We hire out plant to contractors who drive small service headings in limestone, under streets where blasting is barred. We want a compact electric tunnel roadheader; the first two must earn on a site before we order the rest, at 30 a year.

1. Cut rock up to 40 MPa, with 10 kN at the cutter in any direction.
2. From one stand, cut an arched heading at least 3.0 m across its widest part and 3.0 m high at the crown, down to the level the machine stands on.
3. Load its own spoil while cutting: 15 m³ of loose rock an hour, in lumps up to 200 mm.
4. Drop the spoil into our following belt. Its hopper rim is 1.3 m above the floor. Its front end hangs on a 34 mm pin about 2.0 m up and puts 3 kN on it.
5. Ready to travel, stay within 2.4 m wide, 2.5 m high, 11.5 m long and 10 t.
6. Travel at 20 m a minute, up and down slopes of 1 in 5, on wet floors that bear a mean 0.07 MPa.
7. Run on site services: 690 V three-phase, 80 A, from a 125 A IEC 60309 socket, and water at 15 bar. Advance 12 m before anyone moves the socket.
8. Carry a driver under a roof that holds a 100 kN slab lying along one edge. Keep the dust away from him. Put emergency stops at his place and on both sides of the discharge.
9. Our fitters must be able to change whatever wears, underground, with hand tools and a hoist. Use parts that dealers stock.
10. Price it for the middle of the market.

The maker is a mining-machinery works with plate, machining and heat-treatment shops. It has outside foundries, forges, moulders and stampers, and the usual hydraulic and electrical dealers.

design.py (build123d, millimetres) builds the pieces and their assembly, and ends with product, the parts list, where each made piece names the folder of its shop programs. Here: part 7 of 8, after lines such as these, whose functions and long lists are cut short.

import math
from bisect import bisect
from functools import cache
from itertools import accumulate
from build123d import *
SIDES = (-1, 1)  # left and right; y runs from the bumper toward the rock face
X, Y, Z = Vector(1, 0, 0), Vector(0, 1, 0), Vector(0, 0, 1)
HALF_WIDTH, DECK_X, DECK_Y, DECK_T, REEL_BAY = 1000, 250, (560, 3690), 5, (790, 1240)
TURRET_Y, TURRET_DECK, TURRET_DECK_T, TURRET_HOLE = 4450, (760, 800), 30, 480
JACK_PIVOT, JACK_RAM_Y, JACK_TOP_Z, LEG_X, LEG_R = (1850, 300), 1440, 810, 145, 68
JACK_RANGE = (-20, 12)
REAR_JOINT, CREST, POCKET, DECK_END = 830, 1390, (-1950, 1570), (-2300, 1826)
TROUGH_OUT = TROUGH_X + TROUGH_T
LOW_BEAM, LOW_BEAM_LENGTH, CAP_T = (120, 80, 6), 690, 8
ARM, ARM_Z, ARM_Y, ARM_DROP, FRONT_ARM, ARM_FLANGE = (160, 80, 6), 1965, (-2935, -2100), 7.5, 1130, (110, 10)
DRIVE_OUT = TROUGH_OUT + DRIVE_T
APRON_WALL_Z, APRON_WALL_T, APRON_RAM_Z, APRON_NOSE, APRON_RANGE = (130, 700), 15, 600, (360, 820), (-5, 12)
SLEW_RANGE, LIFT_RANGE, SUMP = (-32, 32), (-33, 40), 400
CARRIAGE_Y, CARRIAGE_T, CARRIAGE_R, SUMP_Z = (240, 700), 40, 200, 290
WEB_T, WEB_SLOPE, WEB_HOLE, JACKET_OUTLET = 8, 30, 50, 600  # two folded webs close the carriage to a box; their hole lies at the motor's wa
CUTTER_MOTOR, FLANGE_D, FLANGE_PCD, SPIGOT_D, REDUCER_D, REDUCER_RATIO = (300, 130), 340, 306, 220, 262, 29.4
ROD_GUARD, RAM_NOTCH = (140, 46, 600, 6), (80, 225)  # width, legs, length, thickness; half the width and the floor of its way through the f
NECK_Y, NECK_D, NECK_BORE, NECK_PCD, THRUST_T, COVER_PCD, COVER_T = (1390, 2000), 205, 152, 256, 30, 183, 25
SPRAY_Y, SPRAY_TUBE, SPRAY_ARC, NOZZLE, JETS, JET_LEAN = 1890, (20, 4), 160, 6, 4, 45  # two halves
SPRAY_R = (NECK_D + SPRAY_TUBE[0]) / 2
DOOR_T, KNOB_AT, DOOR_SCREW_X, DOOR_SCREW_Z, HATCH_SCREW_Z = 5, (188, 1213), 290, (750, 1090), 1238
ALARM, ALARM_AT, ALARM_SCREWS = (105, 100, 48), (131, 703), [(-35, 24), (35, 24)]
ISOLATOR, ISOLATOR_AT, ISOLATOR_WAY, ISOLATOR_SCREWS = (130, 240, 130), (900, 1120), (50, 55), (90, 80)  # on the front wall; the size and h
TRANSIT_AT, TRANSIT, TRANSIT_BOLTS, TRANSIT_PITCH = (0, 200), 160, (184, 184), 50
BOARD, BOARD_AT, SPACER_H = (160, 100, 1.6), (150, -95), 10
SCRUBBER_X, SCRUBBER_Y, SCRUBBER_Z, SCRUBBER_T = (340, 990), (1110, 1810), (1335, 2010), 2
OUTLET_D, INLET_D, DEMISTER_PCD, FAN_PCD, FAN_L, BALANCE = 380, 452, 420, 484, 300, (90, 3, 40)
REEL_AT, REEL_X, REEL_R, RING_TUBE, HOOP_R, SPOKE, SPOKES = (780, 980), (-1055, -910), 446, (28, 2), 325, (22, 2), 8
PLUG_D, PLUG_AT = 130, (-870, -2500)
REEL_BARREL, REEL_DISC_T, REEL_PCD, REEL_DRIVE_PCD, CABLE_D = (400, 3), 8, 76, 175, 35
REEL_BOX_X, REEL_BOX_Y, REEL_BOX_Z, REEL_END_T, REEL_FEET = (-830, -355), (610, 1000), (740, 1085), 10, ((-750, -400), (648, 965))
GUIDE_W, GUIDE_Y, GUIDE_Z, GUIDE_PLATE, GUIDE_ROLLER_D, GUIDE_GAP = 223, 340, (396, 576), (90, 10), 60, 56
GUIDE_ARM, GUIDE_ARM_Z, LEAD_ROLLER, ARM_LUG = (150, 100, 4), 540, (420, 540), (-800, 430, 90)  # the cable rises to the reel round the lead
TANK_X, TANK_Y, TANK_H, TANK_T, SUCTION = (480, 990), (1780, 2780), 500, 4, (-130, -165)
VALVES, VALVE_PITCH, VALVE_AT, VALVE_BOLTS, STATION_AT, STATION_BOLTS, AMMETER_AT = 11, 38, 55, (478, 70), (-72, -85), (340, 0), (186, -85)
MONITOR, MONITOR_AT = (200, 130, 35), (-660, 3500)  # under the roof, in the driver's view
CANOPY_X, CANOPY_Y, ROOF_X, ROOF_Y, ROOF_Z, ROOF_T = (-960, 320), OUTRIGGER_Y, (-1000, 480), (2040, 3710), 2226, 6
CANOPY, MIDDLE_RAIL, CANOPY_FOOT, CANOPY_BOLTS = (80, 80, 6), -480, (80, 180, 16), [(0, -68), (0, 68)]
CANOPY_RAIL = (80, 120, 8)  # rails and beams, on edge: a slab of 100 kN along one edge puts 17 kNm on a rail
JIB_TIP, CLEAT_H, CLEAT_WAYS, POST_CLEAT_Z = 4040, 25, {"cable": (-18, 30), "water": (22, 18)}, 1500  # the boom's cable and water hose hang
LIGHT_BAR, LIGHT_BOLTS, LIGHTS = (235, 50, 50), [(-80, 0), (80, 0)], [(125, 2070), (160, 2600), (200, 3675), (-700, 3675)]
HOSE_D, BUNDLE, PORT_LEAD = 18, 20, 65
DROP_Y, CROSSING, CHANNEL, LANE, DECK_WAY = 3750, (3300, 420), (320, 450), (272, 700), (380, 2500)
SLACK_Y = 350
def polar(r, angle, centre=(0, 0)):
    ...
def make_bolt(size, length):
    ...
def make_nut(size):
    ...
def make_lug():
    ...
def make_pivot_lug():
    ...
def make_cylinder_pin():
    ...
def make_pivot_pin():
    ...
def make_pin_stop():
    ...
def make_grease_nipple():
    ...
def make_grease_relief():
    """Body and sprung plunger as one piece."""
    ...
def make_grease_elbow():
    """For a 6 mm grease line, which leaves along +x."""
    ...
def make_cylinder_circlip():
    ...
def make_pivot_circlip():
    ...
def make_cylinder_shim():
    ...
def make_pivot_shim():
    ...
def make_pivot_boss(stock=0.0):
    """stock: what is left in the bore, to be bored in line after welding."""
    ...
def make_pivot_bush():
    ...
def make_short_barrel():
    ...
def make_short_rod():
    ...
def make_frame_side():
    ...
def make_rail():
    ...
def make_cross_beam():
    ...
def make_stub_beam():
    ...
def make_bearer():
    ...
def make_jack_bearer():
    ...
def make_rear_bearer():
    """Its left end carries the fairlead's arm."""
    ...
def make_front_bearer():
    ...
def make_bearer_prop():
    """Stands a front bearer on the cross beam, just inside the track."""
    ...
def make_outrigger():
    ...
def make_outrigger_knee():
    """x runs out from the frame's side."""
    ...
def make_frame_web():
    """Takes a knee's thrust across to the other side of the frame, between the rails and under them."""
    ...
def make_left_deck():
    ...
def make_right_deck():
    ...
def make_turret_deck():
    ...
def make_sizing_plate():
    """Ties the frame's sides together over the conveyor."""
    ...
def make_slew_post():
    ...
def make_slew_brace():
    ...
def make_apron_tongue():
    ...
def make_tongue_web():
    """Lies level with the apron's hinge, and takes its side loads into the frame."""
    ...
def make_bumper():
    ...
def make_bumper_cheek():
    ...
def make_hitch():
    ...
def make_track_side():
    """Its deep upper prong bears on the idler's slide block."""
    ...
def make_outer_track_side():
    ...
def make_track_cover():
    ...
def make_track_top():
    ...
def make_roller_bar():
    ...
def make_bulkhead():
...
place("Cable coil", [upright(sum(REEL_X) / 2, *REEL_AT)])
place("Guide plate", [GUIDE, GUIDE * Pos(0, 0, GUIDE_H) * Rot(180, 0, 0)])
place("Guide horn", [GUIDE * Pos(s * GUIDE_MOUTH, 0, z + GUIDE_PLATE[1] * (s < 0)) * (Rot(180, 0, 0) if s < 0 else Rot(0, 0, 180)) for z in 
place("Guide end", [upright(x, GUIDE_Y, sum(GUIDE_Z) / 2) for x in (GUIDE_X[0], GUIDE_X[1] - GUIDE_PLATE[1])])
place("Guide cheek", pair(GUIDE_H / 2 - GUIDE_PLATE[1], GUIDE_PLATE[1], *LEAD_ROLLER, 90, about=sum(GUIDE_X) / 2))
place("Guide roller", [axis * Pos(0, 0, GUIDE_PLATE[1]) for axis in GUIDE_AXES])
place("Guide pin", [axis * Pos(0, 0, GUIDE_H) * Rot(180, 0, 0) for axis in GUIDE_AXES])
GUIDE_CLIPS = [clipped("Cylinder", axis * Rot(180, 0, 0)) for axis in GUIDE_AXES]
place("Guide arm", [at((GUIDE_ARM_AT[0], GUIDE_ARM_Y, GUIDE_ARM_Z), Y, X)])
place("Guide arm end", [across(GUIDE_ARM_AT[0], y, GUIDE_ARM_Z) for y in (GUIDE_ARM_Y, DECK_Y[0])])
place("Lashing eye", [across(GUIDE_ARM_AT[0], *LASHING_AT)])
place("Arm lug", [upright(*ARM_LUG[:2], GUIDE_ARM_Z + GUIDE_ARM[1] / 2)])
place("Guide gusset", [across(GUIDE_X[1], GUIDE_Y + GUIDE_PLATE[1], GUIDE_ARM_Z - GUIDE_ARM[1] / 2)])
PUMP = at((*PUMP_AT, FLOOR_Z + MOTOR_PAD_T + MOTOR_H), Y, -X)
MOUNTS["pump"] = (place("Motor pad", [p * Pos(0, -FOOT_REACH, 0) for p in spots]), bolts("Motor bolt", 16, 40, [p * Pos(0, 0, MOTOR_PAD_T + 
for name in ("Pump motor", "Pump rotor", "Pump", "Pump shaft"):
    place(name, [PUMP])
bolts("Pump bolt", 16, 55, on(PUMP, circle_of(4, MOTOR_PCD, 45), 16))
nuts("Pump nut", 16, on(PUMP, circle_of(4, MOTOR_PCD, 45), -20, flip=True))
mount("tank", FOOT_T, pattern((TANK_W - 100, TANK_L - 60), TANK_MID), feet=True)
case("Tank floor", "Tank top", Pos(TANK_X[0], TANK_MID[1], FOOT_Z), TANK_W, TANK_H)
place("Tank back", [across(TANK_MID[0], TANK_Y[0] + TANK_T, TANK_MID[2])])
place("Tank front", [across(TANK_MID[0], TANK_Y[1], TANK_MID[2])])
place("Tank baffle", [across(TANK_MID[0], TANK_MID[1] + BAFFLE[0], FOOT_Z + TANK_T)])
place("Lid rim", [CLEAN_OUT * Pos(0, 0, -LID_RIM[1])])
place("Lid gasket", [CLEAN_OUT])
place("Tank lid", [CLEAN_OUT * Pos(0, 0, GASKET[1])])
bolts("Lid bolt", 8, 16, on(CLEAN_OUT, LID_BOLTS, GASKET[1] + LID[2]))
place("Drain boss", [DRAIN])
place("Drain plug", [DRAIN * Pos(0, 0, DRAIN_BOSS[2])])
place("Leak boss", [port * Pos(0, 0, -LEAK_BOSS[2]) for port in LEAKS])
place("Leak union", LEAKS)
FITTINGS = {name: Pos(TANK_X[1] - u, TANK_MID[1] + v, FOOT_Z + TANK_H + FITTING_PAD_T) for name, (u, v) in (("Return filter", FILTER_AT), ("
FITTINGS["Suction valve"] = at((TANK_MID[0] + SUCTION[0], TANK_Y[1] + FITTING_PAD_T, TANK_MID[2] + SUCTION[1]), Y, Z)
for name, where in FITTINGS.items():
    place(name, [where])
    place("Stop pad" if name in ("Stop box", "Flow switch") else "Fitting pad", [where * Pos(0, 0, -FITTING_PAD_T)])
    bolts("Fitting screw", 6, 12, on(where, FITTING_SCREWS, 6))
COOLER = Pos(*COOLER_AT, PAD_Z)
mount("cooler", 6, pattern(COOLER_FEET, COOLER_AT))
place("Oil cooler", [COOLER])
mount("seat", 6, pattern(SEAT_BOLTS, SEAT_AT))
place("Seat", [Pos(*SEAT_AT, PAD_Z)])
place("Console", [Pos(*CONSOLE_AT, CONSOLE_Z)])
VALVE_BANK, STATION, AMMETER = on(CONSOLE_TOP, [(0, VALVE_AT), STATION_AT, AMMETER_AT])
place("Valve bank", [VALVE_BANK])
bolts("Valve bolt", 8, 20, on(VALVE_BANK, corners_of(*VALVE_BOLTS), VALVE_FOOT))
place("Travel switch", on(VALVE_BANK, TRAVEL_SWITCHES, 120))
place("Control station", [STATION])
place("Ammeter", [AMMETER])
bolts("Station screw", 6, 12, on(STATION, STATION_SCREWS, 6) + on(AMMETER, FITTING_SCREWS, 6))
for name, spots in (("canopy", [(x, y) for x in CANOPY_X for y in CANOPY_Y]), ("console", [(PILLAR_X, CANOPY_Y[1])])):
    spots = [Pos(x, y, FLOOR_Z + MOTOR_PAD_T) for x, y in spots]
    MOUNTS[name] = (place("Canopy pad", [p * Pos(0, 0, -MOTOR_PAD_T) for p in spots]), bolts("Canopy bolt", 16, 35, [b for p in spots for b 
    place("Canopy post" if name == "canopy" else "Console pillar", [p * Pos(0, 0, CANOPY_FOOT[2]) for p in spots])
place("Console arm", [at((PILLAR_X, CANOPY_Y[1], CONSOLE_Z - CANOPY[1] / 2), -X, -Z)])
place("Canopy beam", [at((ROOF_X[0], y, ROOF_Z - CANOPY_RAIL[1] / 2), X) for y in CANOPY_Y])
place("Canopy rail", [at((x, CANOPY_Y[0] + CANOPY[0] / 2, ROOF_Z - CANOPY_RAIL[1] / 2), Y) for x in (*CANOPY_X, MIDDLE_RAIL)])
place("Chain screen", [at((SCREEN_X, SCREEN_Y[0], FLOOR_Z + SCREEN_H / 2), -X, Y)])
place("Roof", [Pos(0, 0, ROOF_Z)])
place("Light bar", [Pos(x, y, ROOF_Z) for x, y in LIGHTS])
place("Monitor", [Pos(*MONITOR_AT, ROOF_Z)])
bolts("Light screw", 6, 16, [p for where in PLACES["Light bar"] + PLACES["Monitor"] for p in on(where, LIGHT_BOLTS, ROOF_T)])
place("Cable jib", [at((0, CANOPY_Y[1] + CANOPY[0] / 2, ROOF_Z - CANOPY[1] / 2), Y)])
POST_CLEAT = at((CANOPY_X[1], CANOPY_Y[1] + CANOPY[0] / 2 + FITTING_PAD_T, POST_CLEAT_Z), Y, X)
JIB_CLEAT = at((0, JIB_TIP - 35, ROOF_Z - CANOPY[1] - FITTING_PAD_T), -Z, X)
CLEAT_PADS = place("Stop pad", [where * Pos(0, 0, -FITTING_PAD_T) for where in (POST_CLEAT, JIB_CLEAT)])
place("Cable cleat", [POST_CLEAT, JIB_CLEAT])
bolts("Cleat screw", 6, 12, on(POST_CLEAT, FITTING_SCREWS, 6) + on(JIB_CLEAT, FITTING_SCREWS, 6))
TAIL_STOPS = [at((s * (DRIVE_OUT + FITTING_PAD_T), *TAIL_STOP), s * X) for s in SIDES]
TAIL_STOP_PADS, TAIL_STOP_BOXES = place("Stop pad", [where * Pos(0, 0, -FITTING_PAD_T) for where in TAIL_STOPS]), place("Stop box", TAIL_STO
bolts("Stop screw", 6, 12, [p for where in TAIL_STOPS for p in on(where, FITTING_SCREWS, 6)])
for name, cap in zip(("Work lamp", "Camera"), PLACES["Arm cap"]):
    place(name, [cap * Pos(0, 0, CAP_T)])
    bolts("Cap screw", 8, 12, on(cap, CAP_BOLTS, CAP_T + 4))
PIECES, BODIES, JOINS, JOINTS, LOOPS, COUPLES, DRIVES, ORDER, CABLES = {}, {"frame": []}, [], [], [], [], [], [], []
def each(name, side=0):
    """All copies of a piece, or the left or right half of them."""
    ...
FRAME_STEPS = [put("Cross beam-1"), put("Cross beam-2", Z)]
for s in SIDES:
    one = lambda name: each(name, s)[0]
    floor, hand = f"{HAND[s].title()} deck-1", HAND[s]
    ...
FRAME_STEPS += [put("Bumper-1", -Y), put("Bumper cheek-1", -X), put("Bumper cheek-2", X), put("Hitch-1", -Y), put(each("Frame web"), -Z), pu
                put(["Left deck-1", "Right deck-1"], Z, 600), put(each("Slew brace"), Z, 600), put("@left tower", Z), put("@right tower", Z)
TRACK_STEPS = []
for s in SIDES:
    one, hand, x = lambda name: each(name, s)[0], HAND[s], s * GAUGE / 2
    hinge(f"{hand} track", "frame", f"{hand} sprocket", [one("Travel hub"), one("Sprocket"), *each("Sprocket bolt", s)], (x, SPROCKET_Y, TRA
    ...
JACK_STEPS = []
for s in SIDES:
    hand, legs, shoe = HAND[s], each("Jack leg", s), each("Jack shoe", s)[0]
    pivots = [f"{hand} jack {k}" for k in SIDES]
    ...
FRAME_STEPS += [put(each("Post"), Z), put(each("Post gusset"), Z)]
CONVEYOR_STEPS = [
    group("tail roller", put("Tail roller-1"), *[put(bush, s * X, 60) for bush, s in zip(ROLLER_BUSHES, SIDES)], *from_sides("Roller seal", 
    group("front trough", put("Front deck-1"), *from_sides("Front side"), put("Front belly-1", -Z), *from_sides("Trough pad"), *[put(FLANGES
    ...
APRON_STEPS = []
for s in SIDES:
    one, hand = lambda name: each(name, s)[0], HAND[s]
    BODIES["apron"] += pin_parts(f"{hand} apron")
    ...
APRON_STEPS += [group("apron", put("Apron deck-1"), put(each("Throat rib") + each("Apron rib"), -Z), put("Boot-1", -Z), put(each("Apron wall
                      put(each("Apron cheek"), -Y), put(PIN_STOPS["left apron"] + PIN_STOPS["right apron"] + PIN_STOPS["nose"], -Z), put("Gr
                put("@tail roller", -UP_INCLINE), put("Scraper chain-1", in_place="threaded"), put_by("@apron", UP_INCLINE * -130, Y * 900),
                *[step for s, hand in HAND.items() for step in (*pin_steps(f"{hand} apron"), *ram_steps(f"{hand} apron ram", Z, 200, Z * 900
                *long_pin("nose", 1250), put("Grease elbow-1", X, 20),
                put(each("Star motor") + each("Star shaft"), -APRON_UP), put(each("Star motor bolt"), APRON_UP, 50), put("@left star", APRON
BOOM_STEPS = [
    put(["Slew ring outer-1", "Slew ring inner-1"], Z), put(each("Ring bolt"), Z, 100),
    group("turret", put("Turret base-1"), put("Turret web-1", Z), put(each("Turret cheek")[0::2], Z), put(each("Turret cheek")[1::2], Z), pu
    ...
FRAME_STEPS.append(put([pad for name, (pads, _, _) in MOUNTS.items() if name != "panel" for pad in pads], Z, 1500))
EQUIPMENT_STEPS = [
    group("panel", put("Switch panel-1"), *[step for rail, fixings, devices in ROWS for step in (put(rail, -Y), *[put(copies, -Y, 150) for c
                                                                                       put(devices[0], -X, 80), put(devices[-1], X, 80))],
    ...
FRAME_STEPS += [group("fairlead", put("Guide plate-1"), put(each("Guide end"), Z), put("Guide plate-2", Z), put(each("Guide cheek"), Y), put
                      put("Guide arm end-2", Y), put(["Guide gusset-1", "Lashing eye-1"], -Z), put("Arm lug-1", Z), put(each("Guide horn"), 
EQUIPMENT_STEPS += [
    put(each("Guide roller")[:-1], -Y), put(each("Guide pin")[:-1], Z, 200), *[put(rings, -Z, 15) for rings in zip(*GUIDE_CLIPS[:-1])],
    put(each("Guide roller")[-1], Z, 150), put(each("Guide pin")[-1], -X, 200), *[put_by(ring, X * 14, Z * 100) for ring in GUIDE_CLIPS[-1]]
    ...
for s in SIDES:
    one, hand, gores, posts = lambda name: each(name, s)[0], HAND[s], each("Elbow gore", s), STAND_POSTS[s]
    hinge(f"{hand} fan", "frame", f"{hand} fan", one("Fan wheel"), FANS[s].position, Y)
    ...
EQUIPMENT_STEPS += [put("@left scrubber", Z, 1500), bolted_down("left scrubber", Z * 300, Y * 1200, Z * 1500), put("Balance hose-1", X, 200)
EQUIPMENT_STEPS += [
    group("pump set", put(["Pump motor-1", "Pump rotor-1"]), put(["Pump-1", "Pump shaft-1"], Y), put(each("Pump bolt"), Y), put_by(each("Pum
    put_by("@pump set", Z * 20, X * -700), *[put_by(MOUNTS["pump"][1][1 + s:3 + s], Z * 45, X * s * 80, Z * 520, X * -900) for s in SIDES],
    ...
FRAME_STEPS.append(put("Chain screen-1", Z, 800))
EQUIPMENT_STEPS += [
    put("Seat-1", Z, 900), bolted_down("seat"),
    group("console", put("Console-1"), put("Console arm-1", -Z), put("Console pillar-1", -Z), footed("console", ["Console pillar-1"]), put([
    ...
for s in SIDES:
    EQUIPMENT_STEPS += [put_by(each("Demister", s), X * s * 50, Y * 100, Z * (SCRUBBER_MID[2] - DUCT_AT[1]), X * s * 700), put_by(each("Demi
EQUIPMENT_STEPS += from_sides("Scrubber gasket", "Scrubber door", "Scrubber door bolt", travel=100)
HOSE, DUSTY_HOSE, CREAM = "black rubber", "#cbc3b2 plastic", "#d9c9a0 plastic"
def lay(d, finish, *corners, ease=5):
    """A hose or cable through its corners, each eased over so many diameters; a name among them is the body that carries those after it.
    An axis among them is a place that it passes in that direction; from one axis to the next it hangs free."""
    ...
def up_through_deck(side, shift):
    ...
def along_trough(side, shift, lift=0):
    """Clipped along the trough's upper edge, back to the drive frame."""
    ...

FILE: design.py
def slack(size, y):
    """Spare length that hangs in a loop beside the bumper, and goes on under the deck."""
    return [(310, y + 120, 815), (520, y, 790 + size / 5), (540 + size, y, 670), (500 + size / 2, y, 590 - size / 1.6), (380, y + 30, 510), (CHANNEL[0] - 30, DECK_Y[0] + 150, 500),
            (CHANNEL[0] - 30, JACK_PIVOT[0] - 250, 360), (CHANNEL[0] - 30, JACK_PIVOT[0] + 250, 360)]


def up_to_boom(way, gland):
    """Up the canopy's post and along the jib, held by a cleat on each. From the jib to the motor it hangs in a free loop 1,520 long,
    of which full sump with the boom down draws 1,370. The loop's foot is not fastened: it rises as the carriage runs out."""
    x = CLEAT_WAYS[way][0]
    post, jib = point(POST_CLEAT, x, 0, CLEAT_H), point(JIB_CLEAT, x, 0, CLEAT_H)
    return [(post.X - 20, post.Y + 55, 760), post - Z * 450, post + Z * 330, (jib.X, post.Y + 50, jib.Z), Axis(jib - Y * 22, Y), Axis(jib + Y * 22, Y), Axis(jib + Vector(0, 200, -220), -Z),
            "turret", Axis((gland.X, TURRET_Y - 60, 1215), Y), "carriage", Axis(gland, Y)]


# Water: from the inlet valve beside the cabinet through flow switch, cooler and the cutter motor's jacket to the spray ring; the scrubbers branch off at the valve
FLOW = FITTINGS["Flow switch"]
lay(26, DUSTY_HOSE, point(WATER_VALVE, 0, -45, 42), point(WATER_VALVE, 0, -95, 42), (310, 590, 675), *slack(95, SLACK_Y + 60), *up_through_deck(1, -60), point(FLOW, -190, 0, -200), point(FLOW, -170, 0, 35), point(FLOW, -45, 0, 35), ease=9)
lay(26, DUSTY_HOSE, point(FLOW, 45, 0, 35), point(FLOW, 130, 0, 35), point(FLOW, 140, 150, 20), point(COOLER, -20, -380, 110), point(COOLER, 0, -300, 110))
lay(HOSE_D, HOSE, point(COOLER, 0, 300, 110), point(COOLER, 0, 500, 110), *up_to_boom("water", on_boom(75, CUTTER_MOTOR[1], 60)), ease=9)
WATER_WAY = (-RAM_NOTCH[0] + 20, RAM_NOTCH[1] + 15)
lay(HOSE_D - 4, HOSE, "carriage", on_boom(0, JACKET_OUTLET, CUTTER_MOTOR[0] / 2 - 5), on_boom(0, JACKET_OUTLET, RAM_NOTCH[1]), on_boom(WATER_WAY[0], CARRIAGE_Y[1] - 40, WATER_WAY[1]),
    on_boom(WATER_WAY[0], NECK_Y[0] - 170, WATER_WAY[1]), on_boom(-150, NECK_Y[0] - 50, 200), on_boom(-150, NECK_Y[0] + 100, 200), on_boom(-30, NECK_Y[0] + 250, 125), on_boom(0, SPRAY_Y - 50, SPRAY_R + 8))
for half, end in zip(SPRAYS, (SPRAY_ARC, 0)):
    lay(SPRAY_TUBE[0], HOSE, "carriage", on_boom(0, SPRAY_Y - 50, SPRAY_R + 8), on_boom(0, SPRAY_Y, SPRAY_R + 8), point(half, *polar(SPRAY_R, end), 0))
lay(SPRAY_TUBE[0], HOSE, "carriage", point(SPRAYS[0], SPRAY_R, 0, 0), on_boom(0, SPRAY_Y, -SPRAY_R - 1), point(SPRAYS[1], *polar(SPRAY_R, SPRAY_ARC), 0))
for s in SIDES:
    nozzle = point(FANS[s], 0, -INLET_D / 2 - 25, 150)
    riser = s * (LANE[0] + 120), 1900
    lay(HOSE_D - 4, HOSE, point(WATER_VALVE, 0, -45, 42), point(WATER_VALVE, 0, -85, 42), (LANE[0] + 50, 1060, LANE[1]), (LANE[0] + 50, riser[1], LANE[1] + 120), (*riser, LANE[1] + 140), (*riser, 1350), nozzle - Z * 150, nozzle)
    drain = Vector(s * (SCRUBBER_X[0] + 60), SCRUBBER_MID[1], SCRUBBER_Z[0])
    lay(20, DUSTY_HOSE, drain, drain - Z * 200, (s * 280, 1250, 1050), (s * 140 - 30, 450, 1260 - 200 * (s > 0)), (s * 25, 430, 850), (s * 25, 430, 450), ease=9)

# Trailing cable: over the floor, through the fairlead and onto the reel; then from the reel's hub to the slip rings
REEL_MID, UNDER_ROLLER = sum(REEL_X) / 2, LEAD_ROLLER[1] - (GUIDE_ROLLER_D + CABLE_D) / 2 - 1
lay(CABLE_D, CREAM, (*PLUG_AT, PLUG_D / 2), (PLUG_AT[0], PLUG_AT[1] + 120, PLUG_D / 2), (-890, -2100, 18), (-1000, -1140, 18), (-1220, -60, 18), (-900, 420, 18), (-720, -100, 18), (-900, -60, 40), (-975, 20, 250), (-975, 130, 420),
    Axis((REEL_MID, GUIDE_Y - 45, UNDER_ROLLER - 15), (0, 1, 0.2)), Axis((REEL_MID, LEAD_ROLLER[0], UNDER_ROLLER - 1), (0, 1, 0.2)),
    Axis((REEL_MID, *polar(COIL_R + 2 * COIL_PITCH, -64, REEL_AT)), (0, *polar(1, 26))), ease=9)
lay(CABLE_D, CREAM, "reel", (sum(REEL_X) / 2, REEL_AT[0] + REEL_BARREL[0] / 2, REEL_AT[1]), (sum(REEL_X) / 2, *REEL_AT), point(REEL_DRIVE, 0, 0, 220))


def terminal(device, way, out=0.0):
    """On a device's upper or lower row of terminals."""
    _, h, deep, _ = SWITCHGEAR[device.split("-")[0]]
    return point(GEAR_AT[device], 0, way * (h / 2 + out), 0.4 * deep)


def from_cabinet(hole, device, way=-1):
    """From a device's terminals out through the cable transit, and down beside the cabinet."""
    i, j, _ = TRANSIT_HOLES[hole]
    inside, outside = (point(TRANSIT_FRAME, i * TRANSIT_PITCH, j * TRANSIT_PITCH, z) for z in (-90, 120 + 15 * j))
    start = terminal(device, way, 28)
    return [terminal(device, way), start, (start.X, inside.Y, start.Z), inside, outside, (outside.X, outside.Y, 900 - 30 * j)]


BEHIND_COVER = REEL_BOX_X[1] + 150
INLET, WAY_IN = point(SWITCH_BOX, 0, -ISOLATOR[1] / 2 - 35, ISOLATOR[2] / 2), point(SWITCH_BOX, 0, ISOLATOR_WAY[1], 0)
lay(CABLE_D, HOSE, point(REEL_DRIVE, 0, 0, 400), (100, *REEL_AT), (250, 1260, 800), (INLET.X, 1260, 740), INLET - Z * 170, INLET)
lay(25, HOSE, WAY_IN, WAY_IN - Y * 110, terminal("Main breaker-1", 1, 95), terminal("Main breaker-1", 1), ease=3)
lay(30, DUSTY_HOSE, *from_cabinet("cutter", "Load relay-1"), *slack(160, SLACK_Y), (CHANNEL[0] - 30, 2800, CHANNEL[1]), (CHANNEL[0] - 30, DROP_Y - 20, CHANNEL[1]),
    *up_to_boom("cable", on_boom(0, CUTTER_MOTOR[1] - 45, 0)), ease=9)
lay(30, DUSTY_HOSE, *from_cabinet("pump", "Main contactor-2"), *slack(10, SLACK_Y - 40), (CHANNEL[0] + 20, DECK_WAY[1] - 10, 360), (-DECK_WAY[0], DECK_WAY[1] - 10, 360), (-DECK_WAY[0], DECK_WAY[1] - 10, 1080),
    point(PUMP, -340, 220, -70), point(PUMP, -330, 220, -230), point(PUMP, -95, 220, -230))
for s, hole, starter in ((1, "fans", "Motor starter-1"), (-1, "fan 2", "Motor starter-2")):
    lay(14, HOSE, *from_cabinet(hole, starter), (s * 305, 1060, 900), (s * 305, 1700, 1000), (s * 420, 1900, 1300), point(FANS[s], 0, -400, 220), point(FANS[s], 0, -INLET_D / 2 - 25, 220))
lay(14, HOSE, *from_cabinet("reel", "Motor starter-3"), (BEHIND_COVER, REEL_AT[0], REEL_AT[1] - 150), point(REEL_DRIVE, 0, -150, 300), point(REEL_DRIVE, 0, -100, 190))
lay(8, HOSE, *from_cabinet("cable end", "Terminal row-1", 1), (BEHIND_COVER, REEL_AT[0] + 60, REEL_AT[1] - 150), point(REEL_DRIVE, 60, -150, 330), point(REEL_DRIVE, 30, -90, 170))
lay(16, HOSE, *from_cabinet("station", "Terminal row-1", 1), (LANE[0], 1100, LANE[1]), (-LANE[0] - 80, 1900, LANE[1] - 20), (-LANE[0] - 80, STATION.position.Y - 20, LANE[1] - 20),
    (-LANE[0] - 80, STATION.position.Y + 60, STATION.position.Z + 30), point(STATION, 100, 60, 30), point(STATION, 100, 35, 30))
lay(8, HOSE, point(STATION, -120, 35, 30), point(STATION, -120, 60, 30), point(VALVE_BANK, -262, -60, 60), point(VALVE_BANK, -262, 0, 60), point(VALVE_BANK, -VALVES * VALVE_PITCH / 2 - 16, 0, 60), ease=3)
lay(6, HOSE, point(STATION, 155, 0, 30), point(AMMETER, -40, 0, 30))

for switch in PLACES["Travel switch"]:
    lay(5, HOSE, point(switch, 0, 0, 48), point(switch, 0, 0, 75), point(switch, 19, -25, 60), point(switch, 19, -100, 30), point(STATION, 140, 55, 45), point(STATION, 140, 35, 45))
STOP, FILLER = FITTINGS["Stop box"], FITTINGS["Tank filler"]
lay(12, HOSE, *from_cabinet("switches", "Safety relay-1", 1), (LANE[0] + 25, 1700, 900), (TANK_X[0] - 40, 1850, 1200), point(FILLER, -200, 0, 45), point(FILLER, -40, 0, 45))
lay(10, HOSE, point(FILLER, 0, 40, 45), point(FILLER, 60, 150, 20), point(FILLER, 270, 240, 20), point(STOP, 30, -150, 25), point(STOP, 0, -34, 25))
lay(6, HOSE, point(STOP, -34, 0, 40), point(STOP, -120, 0, 70), point(FLOW, 42, 0, 70))
STOP_GLANDS = [[point(where, 0, -s * reach, 25) for reach in (34, 90)] for where, s in zip(TAIL_STOPS, SIDES)]
lay(10, DUSTY_HOSE, point(STOP, 0, 34, 25), point(STOP, 0, 110, 25), point(STOP, -330, 130, 130), (TROUGH_OUT + 30, TANK_Y[1] - 300, 1260), "trough", *along_trough(1, 0, -18)[1:-1], (DRIVE_OUT + 33, -1500, 1700), *STOP_GLANDS[1][::-1], ease=9)
lay(10, DUSTY_HOSE, "trough", *STOP_GLANDS[1], *[(s * (DRIVE_OUT + 33), POCKET[0] + 150, POCKET[1] - 20) for s in SIDES[::-1]], *STOP_GLANDS[0][::-1])
lay(8, DUSTY_HOSE, terminal("Terminal row-1", -1), terminal("Terminal row-1", -1, 60), point(DOOR, ALARM_AT[0], ALARM_HOLES[0][1], -90), point(DOOR, ALARM_AT[0], ALARM_HOLES[0][1], DOOR_T))
lay(5, DUSTY_HOSE, point(DOOR, ALARM_AT[0] + ALARM[0] / 2 + 16, ALARM_AT[1] + 22, 23), point(DOOR, DOOR_SCREWS[1][0] - 50, DOOR_SCREWS[1][1] + 5, 23), point(DOOR, *DOOR_SCREWS[1], DOOR_T + 4))  # earth strap
# Lamps, camera and horn share one cable as far as the junction box


def gland(u, way):
    """Out of one of the junction box's glands."""
    return [point(JUNCTION, u, way * reach, 30) for reach in (60, 110)]


lay(12, DUSTY_HOSE, *from_cabinet("lamps", "Terminal row-1", 1)[:-1], *gland(-22, 1)[::-1])
lay(12, DUSTY_HOSE, *gland(22, 1), "trough", (270, 430, 1480), (250, -420, 1620), (100, -280, 1270), (-110, -300, 1120), (-320, -350, 1170), (-440, -450, 1460), (-240, -660, 1600), (-290, -1000, 1640), (-225, -1100, 1560), (-225, -1200, 1420),
    (-330, -1300, 1480), (-270, -1550, 1600), (-340, -1750, 1800), (-335, -2200, 1930), ease=20)
lay(30, DUSTY_HOSE, "trough", (-368, -526, 1510), (-312, -584, 1550))  # the coupler at which it parts when the tail is unbolted
lay(5, DUSTY_HOSE, "trough", (-335, -2200, 1930), (-335, -2560, 1900), (-330, -2640, 1760), (-310, -2780, 1740), (-300, -2880, 1835), (-300, ARM_Y[0] - CAP_T - 2, 1835), ease=20)
lay(6, DUSTY_HOSE, "trough", (270, 430, 1480), *along_trough(1, 50)[4:], (330, -2250, 1930), (330, -2570, 1850), (325, -2810, 2020), (335, -2965, 1940), (302, -2965, 1938), ease=20)
lay(6, HOSE, *gland(22, -1), (280, 760, 880), (100, 1050, 1100), (-400, 1050, 1120), point(HORN, 0, 90, 100), point(HORN, 0, 20, 100))
LIGHT_Z, UP_POST = ROOF_Z - CANOPY_RAIL[1] - 10, (CANOPY_X[1] - 20, CANOPY_Y[0] - CANOPY[0] / 2 - 6)
lay(8, HOSE, *gland(-22, -1), (300, 1060, 900), (*UP_POST, 1000), (*UP_POST, LIGHT_Z), (*LIGHTS[0], ROOF_Z - LIGHT_BAR[2]))
for (x0, y0), (x1, y1) in zip(LIGHTS, LIGHTS[1:]):
    lay(8, HOSE, (x0, y0, ROOF_Z - LIGHT_BAR[2]), (x0, y0, LIGHT_Z - 15), (x1, y1, LIGHT_Z - 15), (x1, y1, ROOF_Z - LIGHT_BAR[2]))
lay(6, HOSE, (*LIGHTS[-1], ROOF_Z - LIGHT_BAR[2]), (*LIGHTS[-1], LIGHT_Z - 30), (MONITOR_AT[0], MONITOR_AT[1] + MONITOR[2] / 2, LIGHT_Z - 30))
# Wiring on the switch panel
RELAYS = PANEL_FACE * Pos(*BOARD_AT, SPACER_H + 8)
for device in ("Main contactor-1", "Main contactor-2", *each("Motor starter")):
    lay(10, HOSE, terminal("Main breaker-1", -1), terminal("Main breaker-1", -1, 25), terminal("Main breaker-1", -1, 25) - Y * 100, terminal("Main breaker-1", 1, 30) - Y * 100, terminal(device, 1, 45), terminal(device, 1), ease=3)
lay(10, HOSE, *[terminal(device, way, out) - Y * ahead for device, way, out, ahead in (("Main contactor-1", -1, 0, 0), ("Main contactor-1", -1, 30, 0), ("Main contactor-1", -1, 30, 95),
                                                                                    ("Load relay-1", 1, 40, 95), ("Load relay-1", 1, 40, 0), ("Load relay-1", 1, 0, 0))], ease=3)
lay(5, HOSE, terminal("Main breaker-1", -1), terminal("Power supply-1", 1))
for k, device in enumerate(("Main contactor-1", "Main contactor-2", "Motor starter-1", "Motor starter-3", "Terminal row-1", "Terminal row-1")):
    lay(4, "blue plastic", point(RELAYS, 21 * k - 44, 48, 0), point(RELAYS, 21 * k - 44, 75, 0), terminal(device, -1 if k < 4 else 1, 30), terminal(device, -1 if k < 4 else 1))
    lay(4, "blue plastic", point(RELAYS, 21 * k - 44, -48, 0), point(RELAYS, 21 * k - 44, -80, 0), terminal("Terminal row-1", -1, 50) + X * 8 * k, terminal("Terminal row-1", -1) + X * 8 * k)
for device in ("Main contactor-1", "Load relay-1", "Main contactor-2", "Motor starter-1", "Start timer-1", "Thermistor relay-1", "Safety relay-1"):  # holding contacts, interlocks and reset
    way = -1 if device in ROWS[0][2] else 1
    lay(4, "blue plastic", terminal(device, way) + X * 8, terminal(device, way, 20) + X * 8, terminal("Terminal row-1", 1, 50) - X * 30, terminal("Terminal row-1", 1) - X * 30)
lay(4, "blue plastic", terminal("Main contactor-1", -1) - X * 15, terminal("Main contactor-1", -1, 25) - X * 15, terminal("Thermistor relay-1", 1, 25), terminal("Thermistor relay-1", 1))  # the cutter cable's thermistor cores
lay(4, "blue plastic", terminal("Motor starter-1", -1), terminal("Motor starter-1", -1, 30), terminal("Motor starter-2", -1, 30), terminal("Motor starter-2", -1))  # both fans start together
for device, v in (("Power supply-1", -20), ("Safety relay-1", 0)):
    lay(5, "red plastic", terminal(device, -1), terminal(device, -1, 25), point(RELAYS, -100, -85, 30), point(RELAYS, -100, v, 0), point(RELAYS, -78, v, 0))
for device in ("Safety relay-1", "Start timer-1", "Thermistor relay-1"):
    lay(4, "red plastic", terminal("Power supply-1", 1), terminal("Power supply-1", 1, 25), terminal(device, 1, 38), terminal(device, 1))
lay(4, "red plastic", terminal("Power supply-1", 1), terminal("Power supply-1", 1, 25), terminal("Load relay-1", -1, 45) - X * 15, terminal("Load relay-1", -1) - X * 15)
lay(8, "green plastic", terminal("Terminal row-1", -1) - X * 50, terminal("Terminal row-1", -1, 80) - X * 50, point(EARTH, 110, 0, 10), point(EARTH, 44, 0, 6))  # earth

ORDER += FRAME_STEPS + CONVEYOR_STEPS + TRACK_STEPS + JACK_STEPS + APRON_STEPS + BOOM_STEPS + EQUIPMENT_STEPS


def at_work(seconds, **boom):
    turning = {"cutter": 300, "left star": 200, "right star": 200, "conveyor": 180, "pump": 720, "left fan": 720, "right fan": 720}
    return {"move": {**{name: speed * seconds for name, speed in turning.items()}, **boom}, "steady": True}


def timed(*steps):
    return [{**at_work(end, **boom), "seconds": seconds} for (seconds, boom), end in zip(steps, accumulate(seconds for seconds, _ in steps))]


FLOOR_CUT = -27.5  # with the sump out, the picks then cut a floor level with the tracks; at the end of its range they cut 210 under them

SHOW = [{"move": {"left stabiliser": JACK_RANGE[0], "right stabiliser": JACK_RANGE[0], "apron": APRON_RANGE[1]}, "seconds": 0.8},
        {"move": {"roll": 500, "reel": -90}, "seconds": 1},
        {"move": {"left stabiliser": 0, "right stabiliser": 0, "apron": 0, "lift": FLOOR_CUT}, "seconds": 0.8},
        *timed((1, {"sump": SUMP}), (0.7, {"slew": SLEW_RANGE[0]}), (1.3, {"slew": SLEW_RANGE[1]}), (0.8, {"lift": 5}), (1.3, {"slew": SLEW_RANGE[0]}), (0.8, {"lift": LIFT_RANGE[1]}), (0.8, {"slew": 0, "sump": 0}), (0.8, {"lift": 0}))]

if __name__ == "__main__":
    assembly = Compound(children=[
        *[p * piece for piece in [make_frame_side()] for p in PLACES["Frame side"]],  # Frame side
        *[p * piece for piece in [make_rail()] for p in PLACES["Rail"]],  # Rail
        *[p * piece for piece in [make_cross_beam()] for p in PLACES["Cross beam"]],  # Cross beam
        *[p * piece for piece in [make_stub_beam()] for p in PLACES["Stub beam"]],  # Stub beam
        *[p * piece for piece in [make_bearer()] for p in PLACES["Bearer"]],  # Bearer
        *[p * piece for piece in [make_jack_bearer()] for p in PLACES["Jack bearer"]],  # Jack bearer
        *[p * piece for piece in [make_rear_bearer()] for p in PLACES["Rear bearer"]],  # Rear bearer
        *[p * piece for piece in [make_front_bearer()] for p in PLACES["Front bearer"]],  # Front bearer
        *[p * piece for piece in [make_bearer_prop()] for p in PLACES["Bearer prop"]],  # Bearer prop
        *[p * piece for piece in [make_outrigger()] for p in PLACES["Outrigger"]],  # Outrigger
        *[p * piece for piece in [make_outrigger_knee()] for p in PLACES["Outrigger knee"]],  # Outrigger knee
        *[p * piece for piece in [make_frame_web()] for p in PLACES["Frame web"]],  # Frame web
        *[p * piece for piece in [make_left_deck()] for p in PLACES["Left deck"]],  # Left deck
        *[p * piece for piece in [make_right_deck()] for p in PLACES["Right deck"]],  # Right deck
        *[p * piece for piece in [make_turret_deck()] for p in PLACES["Turret deck"]],  # Turret deck
        *[p * piece for piece in [make_sizing_plate()] for p in PLACES["Sizing plate"]],  # Sizing plate
        *[p * piece for piece in [make_slew_post()] for p in PLACES["Slew post"]],  # Slew post
        *[p * piece for piece in [make_slew_brace()] for p in PLACES["Slew brace"]],  # Slew brace
        *[p * piece for piece in [make_apron_tongue()] for p in PLACES["Apron tongue"]],  # Apron tongue
        *[p * piece for piece in [make_tongue_web()] for p in PLACES["Tongue web"]],  # Tongue web
        *[p * piece for piece in [make_bumper()] for p in PLACES["Bumper"]],  # Bumper
        *[p * piece for piece in [make_bumper_cheek()] for p in PLACES["Bumper cheek"]],  # Bumper cheek
        *[p * piece for piece in [make_hitch()] for p in PLACES["Hitch"]],  # Hitch
        *[p * piece for piece in [make_track_side()] for p in PLACES["Track side"]],  # Track side
        *[p * piece for piece in [make_outer_track_side()] for p in PLACES["Outer track side"]],  # Outer track side
        *[p * piece for piece in [make_track_cover()] for p in PLACES["Track cover"]],  # Track cover
        *[p * piece for piece in [make_bolt(*BOLTS["Track cover bolt"])] for p in PLACES["Track cover bolt"]],  # Track cover bolt
        *[p * piece for piece in [make_track_top()] for p in PLACES["Track top"]],  # Track top
        *[p * piece for piece in [make_roller_bar()] for p in PLACES["Roller bar"]],  # Roller bar
        *[p * piece for piece in [make_bulkhead()] for p in PLACES["Bulkhead"]],  # Bulkhead
        *[p * piece for piece in [make_travel_plate()] for p in PLACES["Travel plate"]],  # Travel plate
        *[p * piece for piece in [make_travel_motor()] for p in PLACES["Travel motor"]],  # Travel motor
        *[p * piece for piece in [make_travel_hub()] for p in PLACES["Travel hub"]],  # Travel hub
        *[p * piece for piece in [make_sprocket()] for p in PLACES["Sprocket"]],  # Sprocket
        *[p * piece for piece in [make_bolt(*BOLTS["Travel bolt"])] for p in PLACES["Travel bolt"]],  # Travel bolt
        *[p * piece for piece in [make_bolt(*BOLTS["Sprocket bolt"])] for p in PLACES["Sprocket bolt"]],  # Sprocket bolt
        *[p * piece for piece in [make_track_chain()] for p in PLACES["Track chain"]],  # Track chain
        *[p * piece for piece in [make_roller_axle()] for p in PLACES["Roller axle"]],  # Roller axle
        *[p * piece for piece in [make_roller()] for p in PLACES["Roller"]],  # Roller
        *[p * piece for piece in [make_bolt(*BOLTS["Roller bolt"])] for p in PLACES["Roller bolt"]],  # Roller bolt
        *[p * piece for piece in [make_top_roller_axle()] for p in PLACES["Top roller axle"]],  # Top roller axle
        *[p * piece for piece in [make_top_roller()] for p in PLACES["Top roller"]],  # Top roller
        *[p * piece for piece in [make_bolt(*BOLTS["Top roller bolt"])] for p in PLACES["Top roller bolt"]],  # Top roller bolt
        *[p * piece for piece in [make_idler_yoke()] for p in PLACES["Idler yoke"]],  # Idler yoke
        *[p * piece for piece in [make_idler()] for p in PLACES["Idler"]],  # Idler
        *[p * piece for piece in [make_bolt(*BOLTS["Adjuster bolt"])] for p in PLACES["Adjuster bolt"]],  # Adjuster bolt
        *[p * piece for piece in [make_jack_beam()] for p in PLACES["Jack beam"]],  # Jack beam
        *[p * piece for piece in [make_tower_top()] for p in PLACES["Tower top"]],  # Tower top
        *[p * piece for piece in [make_tower_side()] for p in PLACES["Tower side"]],  # Tower side
        *[p * piece for piece in [make_jack_shoe()] for p in PLACES["Jack shoe"]],  # Jack shoe
        *[p * piece for piece in [make_jack_leg()] for p in PLACES["Jack leg"]],  # Jack leg
        *[p * piece for piece in [make_pivot_pin()] for p in PLACES["Pivot pin"]],  # Pivot pin
        *[p * piece for piece in [make_pivot_shim()] for p in PLACES["Pivot shim"]],  # Pivot shim
        *[p * piece for piece in [make_pivot_circlip()] for p in PLACES["Pivot circlip"]],  # Pivot circlip
        *[p * piece for piece in [make_pivot_lug()] for p in PLACES["Pivot lug"]],  # Pivot lug
        *[p * piece for piece in [make_pivot_boss()] for p in PLACES["Pivot boss"]],  # Pivot boss
        *[p * piece for piece in [make_pivot_bush()] for p in PLACES["Pivot bush"]],  # Pivot bush
        *[p * piece for piece in [make_grease_nipple()] for p in PLACES["Grease nipple"]],  # Grease nipple
        *[p * piece for piece in [make_pin_stop()] for p in PLACES["Pin stop"]],  # Pin stop
        *[p * piece for piece in [make_cylinder_pin()] for p in PLACES["Cylinder pin"]],  # Cylinder pin
        *[p * piece for piece in [make_cylinder_shim()] for p in PLACES["Cylinder shim"]],  # Cylinder shim
        *[p * piece for piece in [make_cylinder_circlip()] for p in PLACES["Cylinder circlip"]],  # Cylinder circlip
        *[p * piece for piece in [make_lug()] for p in PLACES["Lug"]],  # Lug
        *[p * piece for piece in [make_short_barrel()] for p in PLACES["Short barrel"]],  # Short barrel
        *[p * piece for piece in [make_short_rod()] for p in PLACES["Short rod"]],  # Short rod
        *[p * piece for piece in [make_front_side()] for p in PLACES["Front side"]],  # Front side
        *[p * piece for piece in [make_front_belly()] for p in PLACES["Front belly"]],  # Front belly
        *[p * piece for piece in [make_front_deck()] for p in PLACES["Front deck"]],  # Front deck
        *[p * piece for piece in [make_middle_side()] for p in PLACES["Middle side"]],  # Middle side
        *[p * piece for piece in [make_tail_side()] for p in PLACES["Tail side"]],  # Tail side
        *[p * piece for piece in [make_middle_belly()] for p in PLACES["Middle belly"]],  # Middle belly
        *[p * piece for piece in [make_middle_deck()] for p in PLACES["Middle deck"]],  # Middle deck
        *[p * piece for piece in [make_tail_belly()] for p in PLACES["Tail belly"]],  # Tail belly
        *[p * piece for piece in [make_tail_deck()] for p in PLACES["Tail deck"]],  # Tail deck
        *[p * piece for piece in [make_trough_pad()] for p in PLACES["Trough pad"]],  # Trough pad
        *[p * piece for piece in [make_trough_flange()] for p in PLACES["Trough flange"]],  # Trough flange
        *[p * piece for piece in [make_bolt(*BOLTS["Flange bolt"])] for p in PLACES["Flange bolt"]],  # Flange bolt
        *[p * piece for piece in [make_nut(NUTS["Flange nut"])] for p in PLACES["Flange nut"]],  # Flange nut
        *[p * piece for piece in [make_tail_roller()] for p in PLACES["Tail roller"]],  # Tail roller
        *[p * piece for piece in [make_roller_seal()] for p in PLACES["Roller seal"]],  # Roller seal
        *[p * piece for piece in [make_scraper_chain()] for p in PLACES["Scraper chain"]],  # Scraper chain
        *[p * piece for piece in [make_drive_plate()] for p in PLACES["Drive plate"]],  # Drive plate
        *[p * piece for piece in [make_hood_wall()] for p in PLACES["Hood wall"]],  # Hood wall
        *[p * piece for piece in [make_head_beam()] for p in PLACES["Head beam"]],  # Head beam
        *[p * piece for piece in [make_hitch_eye()] for p in PLACES["Hitch eye"]],  # Hitch eye
        *[p * piece for piece in [make_drum()] for p in PLACES["Drum"]],  # Drum
        *[p * piece for piece in [make_low_beam()] for p in PLACES["Low beam"]],  # Low beam
        *[p * piece for piece in [make_beam_cap()] for p in PLACES["Beam cap"]],  # Beam cap
        *[p * piece for piece in [make_rear_arm()] for p in PLACES["Rear arm"]],  # Rear arm
        *[p * piece for piece in [make_front_arm()] for p in PLACES["Front arm"]],  # Front arm
        *[p * piece for piece in [make_arm_flange()] for p in PLACES["Arm flange"]],  # Arm flange
        *[p * piece for piece in [make_arm_cap()] for p in PLACES["Arm cap"]],  # Arm cap
        *[p * piece for piece in [make_arm_nose()] for p in PLACES["Arm nose"]],  # Arm nose
        *[p * piece for piece in [make_safety_lug()] for p in PLACES["Safety lug"]],  # Safety lug
        *[p * piece for piece in [make_slot_bar()] for p in PLACES["Slot bar"]],  # Slot bar
        *[p * piece for piece in [make_bolt(*BOLTS["Bar bolt"])] for p in PLACES["Bar bolt"]],  # Bar bolt
        *[p * piece for piece in [make_slide_plate()] for p in PLACES["Slide plate"]],  # Slide plate
        *[p * piece for piece in [make_slide_washer()] for p in PLACES["Slide washer"]],  # Slide washer
        *[p * piece for piece in [make_bolt(*BOLTS["Slide bolt"])] for p in PLACES["Slide bolt"]],  # Slide bolt
        *[p * piece for piece in [make_bolt(*BOLTS["Drum motor bolt"])] for p in PLACES["Drum motor bolt"]],  # Drum motor bolt
        *[p * piece for piece in [make_drum_motor()] for p in PLACES["Drum motor"]],  # Drum motor
        *[p * piece for piece in [make_drum_motor_shaft()] for p in PLACES["Drum motor shaft"]],  # Drum motor shaft
        *[p * piece for piece in [make_drum_bearing_outer()] for p in PLACES["Drum bearing outer"]],  # Drum bearing outer
        *[p * piece for piece in [make_drum_bearing_inner()] for p in PLACES["Drum bearing inner"]],  # Drum bearing inner
        *[p * piece for piece in [make_tension_block()] for p in PLACES["Tension block"]],  # Tension block
        *[p * piece for piece in [make_bolt(*BOLTS["Tension bolt"])] for p in PLACES["Tension bolt"]],  # Tension bolt
        *[p * piece for piece in [make_nut(NUTS["Tension nut"])] for p in PLACES["Tension nut"]],  # Tension nut
        *[p * piece for piece in [make_chain_wheel()] for p in PLACES["Chain wheel"]],  # Chain wheel
        *[p * piece for piece in [make_wheel_spacer()] for p in PLACES["Wheel spacer"]],  # Wheel spacer
        *[p * piece for piece in [make_frame_leg()] for p in PLACES["Frame leg"]],  # Frame leg
        *[p * piece for piece in [make_frame_sleeve()] for p in PLACES["Frame sleeve"]],  # Frame sleeve
        *[p * piece for piece in [make_frame_rib()] for p in PLACES["Frame rib"]],  # Frame rib
        *[p * piece for piece in [make_foot_gusset()] for p in PLACES["Foot gusset"]],  # Foot gusset
        *[p * piece for piece in [make_head_gusset()] for p in PLACES["Head gusset"]],  # Head gusset
        *[p * piece for piece in [make_frame_bracket()] for p in PLACES["Frame bracket"]],  # Frame bracket
        *[p * piece for piece in [make_post()] for p in PLACES["Post"]],  # Post
        *[p * piece for piece in [make_post_gusset()] for p in PLACES["Post gusset"]],  # Post gusset
        *[p * piece for piece in [make_hose_tab()] for p in PLACES["Hose tab"]],  # Hose tab
        *[p * piece for piece in [make_post_cleat()] for p in PLACES["Post cleat"]],  # Post cleat
        *[p * piece for piece in [make_bolt(*BOLTS["Cleat bolt"])] for p in PLACES["Cleat bolt"]],  # Cleat bolt
        *[p * piece for piece in [make_bracket_tie()] for p in PLACES["Bracket tie"]],  # Bracket tie
        *[p * piece for piece in [make_frame_tie()] for p in PLACES["Frame tie"]],  # Frame tie
        *[p * piece for piece in [make_frame_plate()] for p in PLACES["Frame plate"]],  # Frame plate

        *[p * piece for piece in [make_frame_head()] for p in PLACES["Frame head"]],  # Frame head
        *[p * piece for piece in [make_nose_pin()] for p in PLACES["Nose pin"]],  # Nose pin
        *[p * piece for piece in [make_axle_pin()] for p in PLACES["Axle pin"]],  # Axle pin
        *[p * piece for piece in [make_frame_pin()] for p in PLACES["Frame pin"]],  # Frame pin
        *[p * piece for piece in [make_apron_deck()] for p in PLACES["Apron deck"]],  # Apron deck
        *[p * piece for piece in [make_apron_wing()] for p in PLACES["Apron wing"]],  # Apron wing
        *[p * piece for piece in [make_boot()] for p in PLACES["Boot"]],  # Boot
        *[p * piece for piece in [make_apron_wall()] for p in PLACES["Apron wall"]],  # Apron wall
        *[p * piece for piece in [make_throat_rib()] for p in PLACES["Throat rib"]],  # Throat rib
        *[p * piece for piece in [make_apron_rib()] for p in PLACES["Apron rib"]],  # Apron rib
        *[p * piece for piece in [make_apron_guard()] for p in PLACES["Apron guard"]],  # Apron guard
        *[p * piece for piece in [make_star_motor()] for p in PLACES["Star motor"]],  # Star motor
        *[p * piece for piece in [make_star_shaft()] for p in PLACES["Star shaft"]],  # Star shaft
        *[p * piece for piece in [make_bolt(*BOLTS["Star motor bolt"])] for p in PLACES["Star motor bolt"]],  # Star motor bolt
        *[p * piece for piece in [make_star()] for p in PLACES["Star"]],  # Star
        *[p * piece for piece in [make_star_cone()] for p in PLACES["Star cone"]],  # Star cone
        *[p * piece for piece in [make_bolt(*BOLTS["Star bolt"])] for p in PLACES["Star bolt"]],  # Star bolt
        *[p * piece for piece in [make_apron_cheek()] for p in PLACES["Apron cheek"]],  # Apron cheek
        *[p * piece for piece in [make_apron_barrel()] for p in PLACES["Apron barrel"]],  # Apron barrel
        *[p * piece for piece in [make_apron_rod()] for p in PLACES["Apron rod"]],  # Apron rod
        *[p * piece for piece in [make_grease_elbow()] for p in PLACES["Grease elbow"]],  # Grease elbow
        *[p * piece for piece in [make_slew_ring_outer()] for p in PLACES["Slew ring outer"]],  # Slew ring outer
        *[p * piece for piece in [make_slew_ring_inner()] for p in PLACES["Slew ring inner"]],  # Slew ring inner
        *[p * piece for piece in [make_bolt(*BOLTS["Ring bolt"])] for p in PLACES["Ring bolt"]],  # Ring bolt
        *[p * piece for piece in [make_turret_base()] for p in PLACES["Turret base"]],  # Turret base
        *[p * piece for piece in [make_bolt(*BOLTS["Turret bolt"])] for p in PLACES["Turret bolt"]],  # Turret bolt
        *[p * piece for piece in [make_turret_web()] for p in PLACES["Turret web"]],  # Turret web
        *[p * piece for piece in [make_turret_cheek()] for p in PLACES["Turret cheek"]],  # Turret cheek
        *[p * piece for piece in [make_cheek_rib()] for p in PLACES["Cheek rib"]],  # Cheek rib
        *[p * piece for piece in [make_slew_barrel()] for p in PLACES["Slew barrel"]],  # Slew barrel
        *[p * piece for piece in [make_slew_rod()] for p in PLACES["Slew rod"]],  # Slew rod
        *[p * piece for piece in [make_lift_barrel()] for p in PLACES["Lift barrel"]],  # Lift barrel
        *[p * piece for piece in [make_lift_rod()] for p in PLACES["Lift rod"]],  # Lift rod
        *[p * piece for piece in [make_cradle_side()] for p in PLACES["Cradle side"]],  # Cradle side
        *[p * piece for piece in [make_cradle_back()] for p in PLACES["Cradle back"]],  # Cradle back
        *[p * piece for piece in [make_rub_bar()] for p in PLACES["Rub bar"]],  # Rub bar
        *[p * piece for piece in [make_cradle_front()] for p in PLACES["Cradle front"]],  # Cradle front
        *[p * piece for piece in [make_cradle_pan()] for p in PLACES["Cradle pan"]],  # Cradle pan
        *[p * piece for piece in [make_boom_hood()] for p in PLACES["Boom hood"]],  # Boom hood
        *[p * piece for piece in [make_rod_guard()] for p in PLACES["Rod guard"]],  # Rod guard
        *[p * piece for piece in [make_carriage_back()] for p in PLACES["Carriage back"]],  # Carriage back
        *[p * piece for piece in [make_carriage_front()] for p in PLACES["Carriage front"]],  # Carriage front
        *[p * piece for piece in [make_carriage_web()] for p in PLACES["Carriage web"]],  # Carriage web
        *[p * piece for piece in [make_cradle_flange()] for p in PLACES["Cradle flange"]],  # Cradle flange
        *[p * piece for piece in [make_guide_bar()] for p in PLACES["Guide bar"]],  # Guide bar
        *[p * piece for piece in [make_bar_cap()] for p in PLACES["Bar cap"]],  # Bar cap
        *[p * piece for piece in [make_bolt(*BOLTS["Bar cap bolt"])] for p in PLACES["Bar cap bolt"]],  # Bar cap bolt
        *[p * piece for piece in [make_guide_tube()] for p in PLACES["Guide tube"]],  # Guide tube
        *[p * piece for piece in [make_bolt(*BOLTS["Hood bolt"])] for p in PLACES["Hood bolt"]],  # Hood bolt
        *[p * piece for piece in [make_guide_bush()] for p in PLACES["Guide bush"]],  # Guide bush
        *[p * piece for piece in [make_bar_wiper()] for p in PLACES["Bar wiper"]],  # Bar wiper
        *[p * piece for piece in [make_cutter_motor()] for p in PLACES["Cutter motor"]],  # Cutter motor
        *[p * piece for piece in [make_cutter_rotor()] for p in PLACES["Cutter rotor"]],  # Cutter rotor
        *[p * piece for piece in [make_slip_clutch()] for p in PLACES["Slip clutch"]],  # Slip clutch
        *[p * piece for piece in [make_reducer()] for p in PLACES["Reducer"]],  # Reducer
        *[p * piece for piece in [make_reducer_sun()] for p in PLACES["Reducer sun"]],  # Reducer sun
        *[p * piece for piece in [make_reducer_carrier()] for p in PLACES["Reducer carrier"]],  # Reducer carrier
        *[p * piece for piece in [make_neck()] for p in PLACES["Neck"]],  # Neck
        *[p * piece for piece in [make_grease_relief()] for p in PLACES["Grease relief"]],  # Grease relief
        *[p * piece for piece in [make_cutter_shaft()] for p in PLACES["Cutter shaft"]],  # Cutter shaft
        *[p * piece for piece in [make_cutter_head()] for p in PLACES["Cutter head"]],  # Cutter head
        *[p * piece for piece in [make_nose_cap()] for p in PLACES["Nose cap"]],  # Nose cap
        *[p * piece for piece in [make_bolt(*BOLTS["Reducer bolt"])] for p in PLACES["Reducer bolt"]],  # Reducer bolt
        *[p * piece for piece in [make_thrust_plate()] for p in PLACES["Thrust plate"]],  # Thrust plate
        *[p * piece for piece in [make_bolt(*BOLTS["Neck bolt"])] for p in PLACES["Neck bolt"]],  # Neck bolt
        *[p * piece for piece in [make_taper_outer()] for p in PLACES["Taper outer"]],  # Taper outer
        *[p * piece for piece in [make_taper_inner()] for p in PLACES["Taper inner"]],  # Taper inner
        *[p * piece for piece in [make_spray_ring()] for p in PLACES["Spray ring"]],  # Spray ring
        *[p * piece for piece in [make_spray_nozzle()] for p in PLACES["Spray nozzle"]],  # Spray nozzle
        *[p * piece for piece in [make_cover_shim()] for p in PLACES["Cover shim"]],  # Cover shim
        *[p * piece for piece in [make_seal_cover()] for p in PLACES["Seal cover"]],  # Seal cover
        *[p * piece for piece in [make_shaft_seal()] for p in PLACES["Shaft seal"]],  # Shaft seal
        *[p * piece for piece in [make_seal_toric()] for p in PLACES["Seal toric"]],  # Seal toric
        *[p * piece for piece in [make_bolt(*BOLTS["Cover bolt"])] for p in PLACES["Cover bolt"]],  # Cover bolt
        *[p * piece for piece in [make_nose_bolt()] for p in PLACES["Nose bolt"]],  # Nose bolt
        *[p * piece for piece in [make_sump_barrel()] for p in PLACES["Sump barrel"]],  # Sump barrel
        *[p * piece for piece in [make_sump_rod()] for p in PLACES["Sump rod"]],  # Sump rod
        *[p * piece for piece in [make_pick_block()] for p in PLACES["Pick block"]],  # Pick block
        *[p * piece for piece in [make_pick()] for p in PLACES["Pick"]],  # Pick
        *[p * piece for piece in [make_mount_pad()] for p in PLACES["Mount pad"]],  # Mount pad
        *[p * piece for piece in [make_bolt(*BOLTS["Pad bolt 16"])] for p in PLACES["Pad bolt 16"]],  # Pad bolt 16
        *[p * piece for piece in [make_cabinet_body()] for p in PLACES["Cabinet body"]],  # Cabinet body
        *[p * piece for piece in [make_cabinet_roof()] for p in PLACES["Cabinet roof"]],  # Cabinet roof
        *[p * piece for piece in [make_cabinet_left()] for p in PLACES["Cabinet left"]],  # Cabinet left
        *[p * piece for piece in [make_cabinet_right()] for p in PLACES["Cabinet right"]],  # Cabinet right
        *[p * piece for piece in [make_door_rim()] for p in PLACES["Door rim"]],  # Door rim
        *[p * piece for piece in [make_door_block()] for p in PLACES["Door block"]],  # Door block
        *[p * piece for piece in [make_stud_block()] for p in PLACES["Stud block"]],  # Stud block
        *[p * piece for piece in [make_earth_lug()] for p in PLACES["Earth lug"]],  # Earth lug
        *[p * piece for piece in [make_earth_washer()] for p in PLACES["Earth washer"]],  # Earth washer
        *[p * piece for piece in [make_bolt(*BOLTS["Earth screw"])] for p in PLACES["Earth screw"]],  # Earth screw
        *[p * piece for piece in [make_door_seal()] for p in PLACES["Door seal"]],  # Door seal
        *[p * piece for piece in [make_hatch_seal()] for p in PLACES["Hatch seal"]],  # Hatch seal
        *[p * piece for piece in [make_junction_box()] for p in PLACES["Junction box"]],  # Junction box
        *[p * piece for piece in [make_water_valve()] for p in PLACES["Water valve"]],  # Water valve
        *[p * piece for piece in [make_bolt(*BOLTS["Side screw"])] for p in PLACES["Side screw"]],  # Side screw
        *[p * piece for piece in [make_cabinet_door()] for p in PLACES["Cabinet door"]],  # Cabinet door
        *[p * piece for piece in [make_cabinet_hatch()] for p in PLACES["Cabinet hatch"]],  # Cabinet hatch
        *[p * piece for piece in [make_bolt(*BOLTS["Door screw"])] for p in PLACES["Door screw"]],  # Door screw
        *[p * piece for piece in [make_hatch_knob()] for p in PLACES["Hatch knob"]],  # Hatch knob
        *[p * piece for piece in [make_reversing_alarm()] for p in PLACES["Reversing alarm"]],  # Reversing alarm
        *[p * piece for piece in [make_bolt(*BOLTS["Alarm screw"])] for p in PLACES["Alarm screw"]],  # Alarm screw
        *[p * piece for piece in [make_cable_transit()] for p in PLACES["Cable transit"]],  # Cable transit
        *[p * piece for piece in [make_bolt(*BOLTS["Transit screw"])] for p in PLACES["Transit screw"]],  # Transit screw
        *[p * piece for piece in [make_isolator()] for p in PLACES["Isolator"]],  # Isolator
        *[p * piece for piece in [make_bolt(*BOLTS["Isolator screw"])] for p in PLACES["Isolator screw"]],  # Isolator screw
        *[p * piece for piece in [make_bolt(*BOLTS["Pad bolt 20"])] for p in PLACES["Pad bolt 20"]],  # Pad bolt 20
        *[p * piece for piece in [make_switch_panel()] for p in PLACES["Switch panel"]],  # Switch panel
        *[p * piece for piece in [make_rail_washer()] for p in PLACES["Rail washer"]],  # Rail washer
        *[p * piece for piece in [make_power_rail()] for p in PLACES["Power rail"]],  # Power rail
        *[p * piece for piece in [make_bolt(*BOLTS["Rail screw"])] for p in PLACES["Rail screw"]],  # Rail screw
        *[p * piece for piece in [make_end_clamp()] for p in PLACES["End clamp"]],  # End clamp
        *[p * piece for piece in [make_main_breaker()] for p in PLACES["Main breaker"]],  # Main breaker
        *[p * piece for piece in [make_main_contactor()] for p in PLACES["Main contactor"]],  # Main contactor
        *[p * piece for piece in [make_load_relay()] for p in PLACES["Load relay"]],  # Load relay
        *[p * piece for piece in [make_motor_starter()] for p in PLACES["Motor starter"]],  # Motor starter
        *[p * piece for piece in [make_control_rail()] for p in PLACES["Control rail"]],  # Control rail
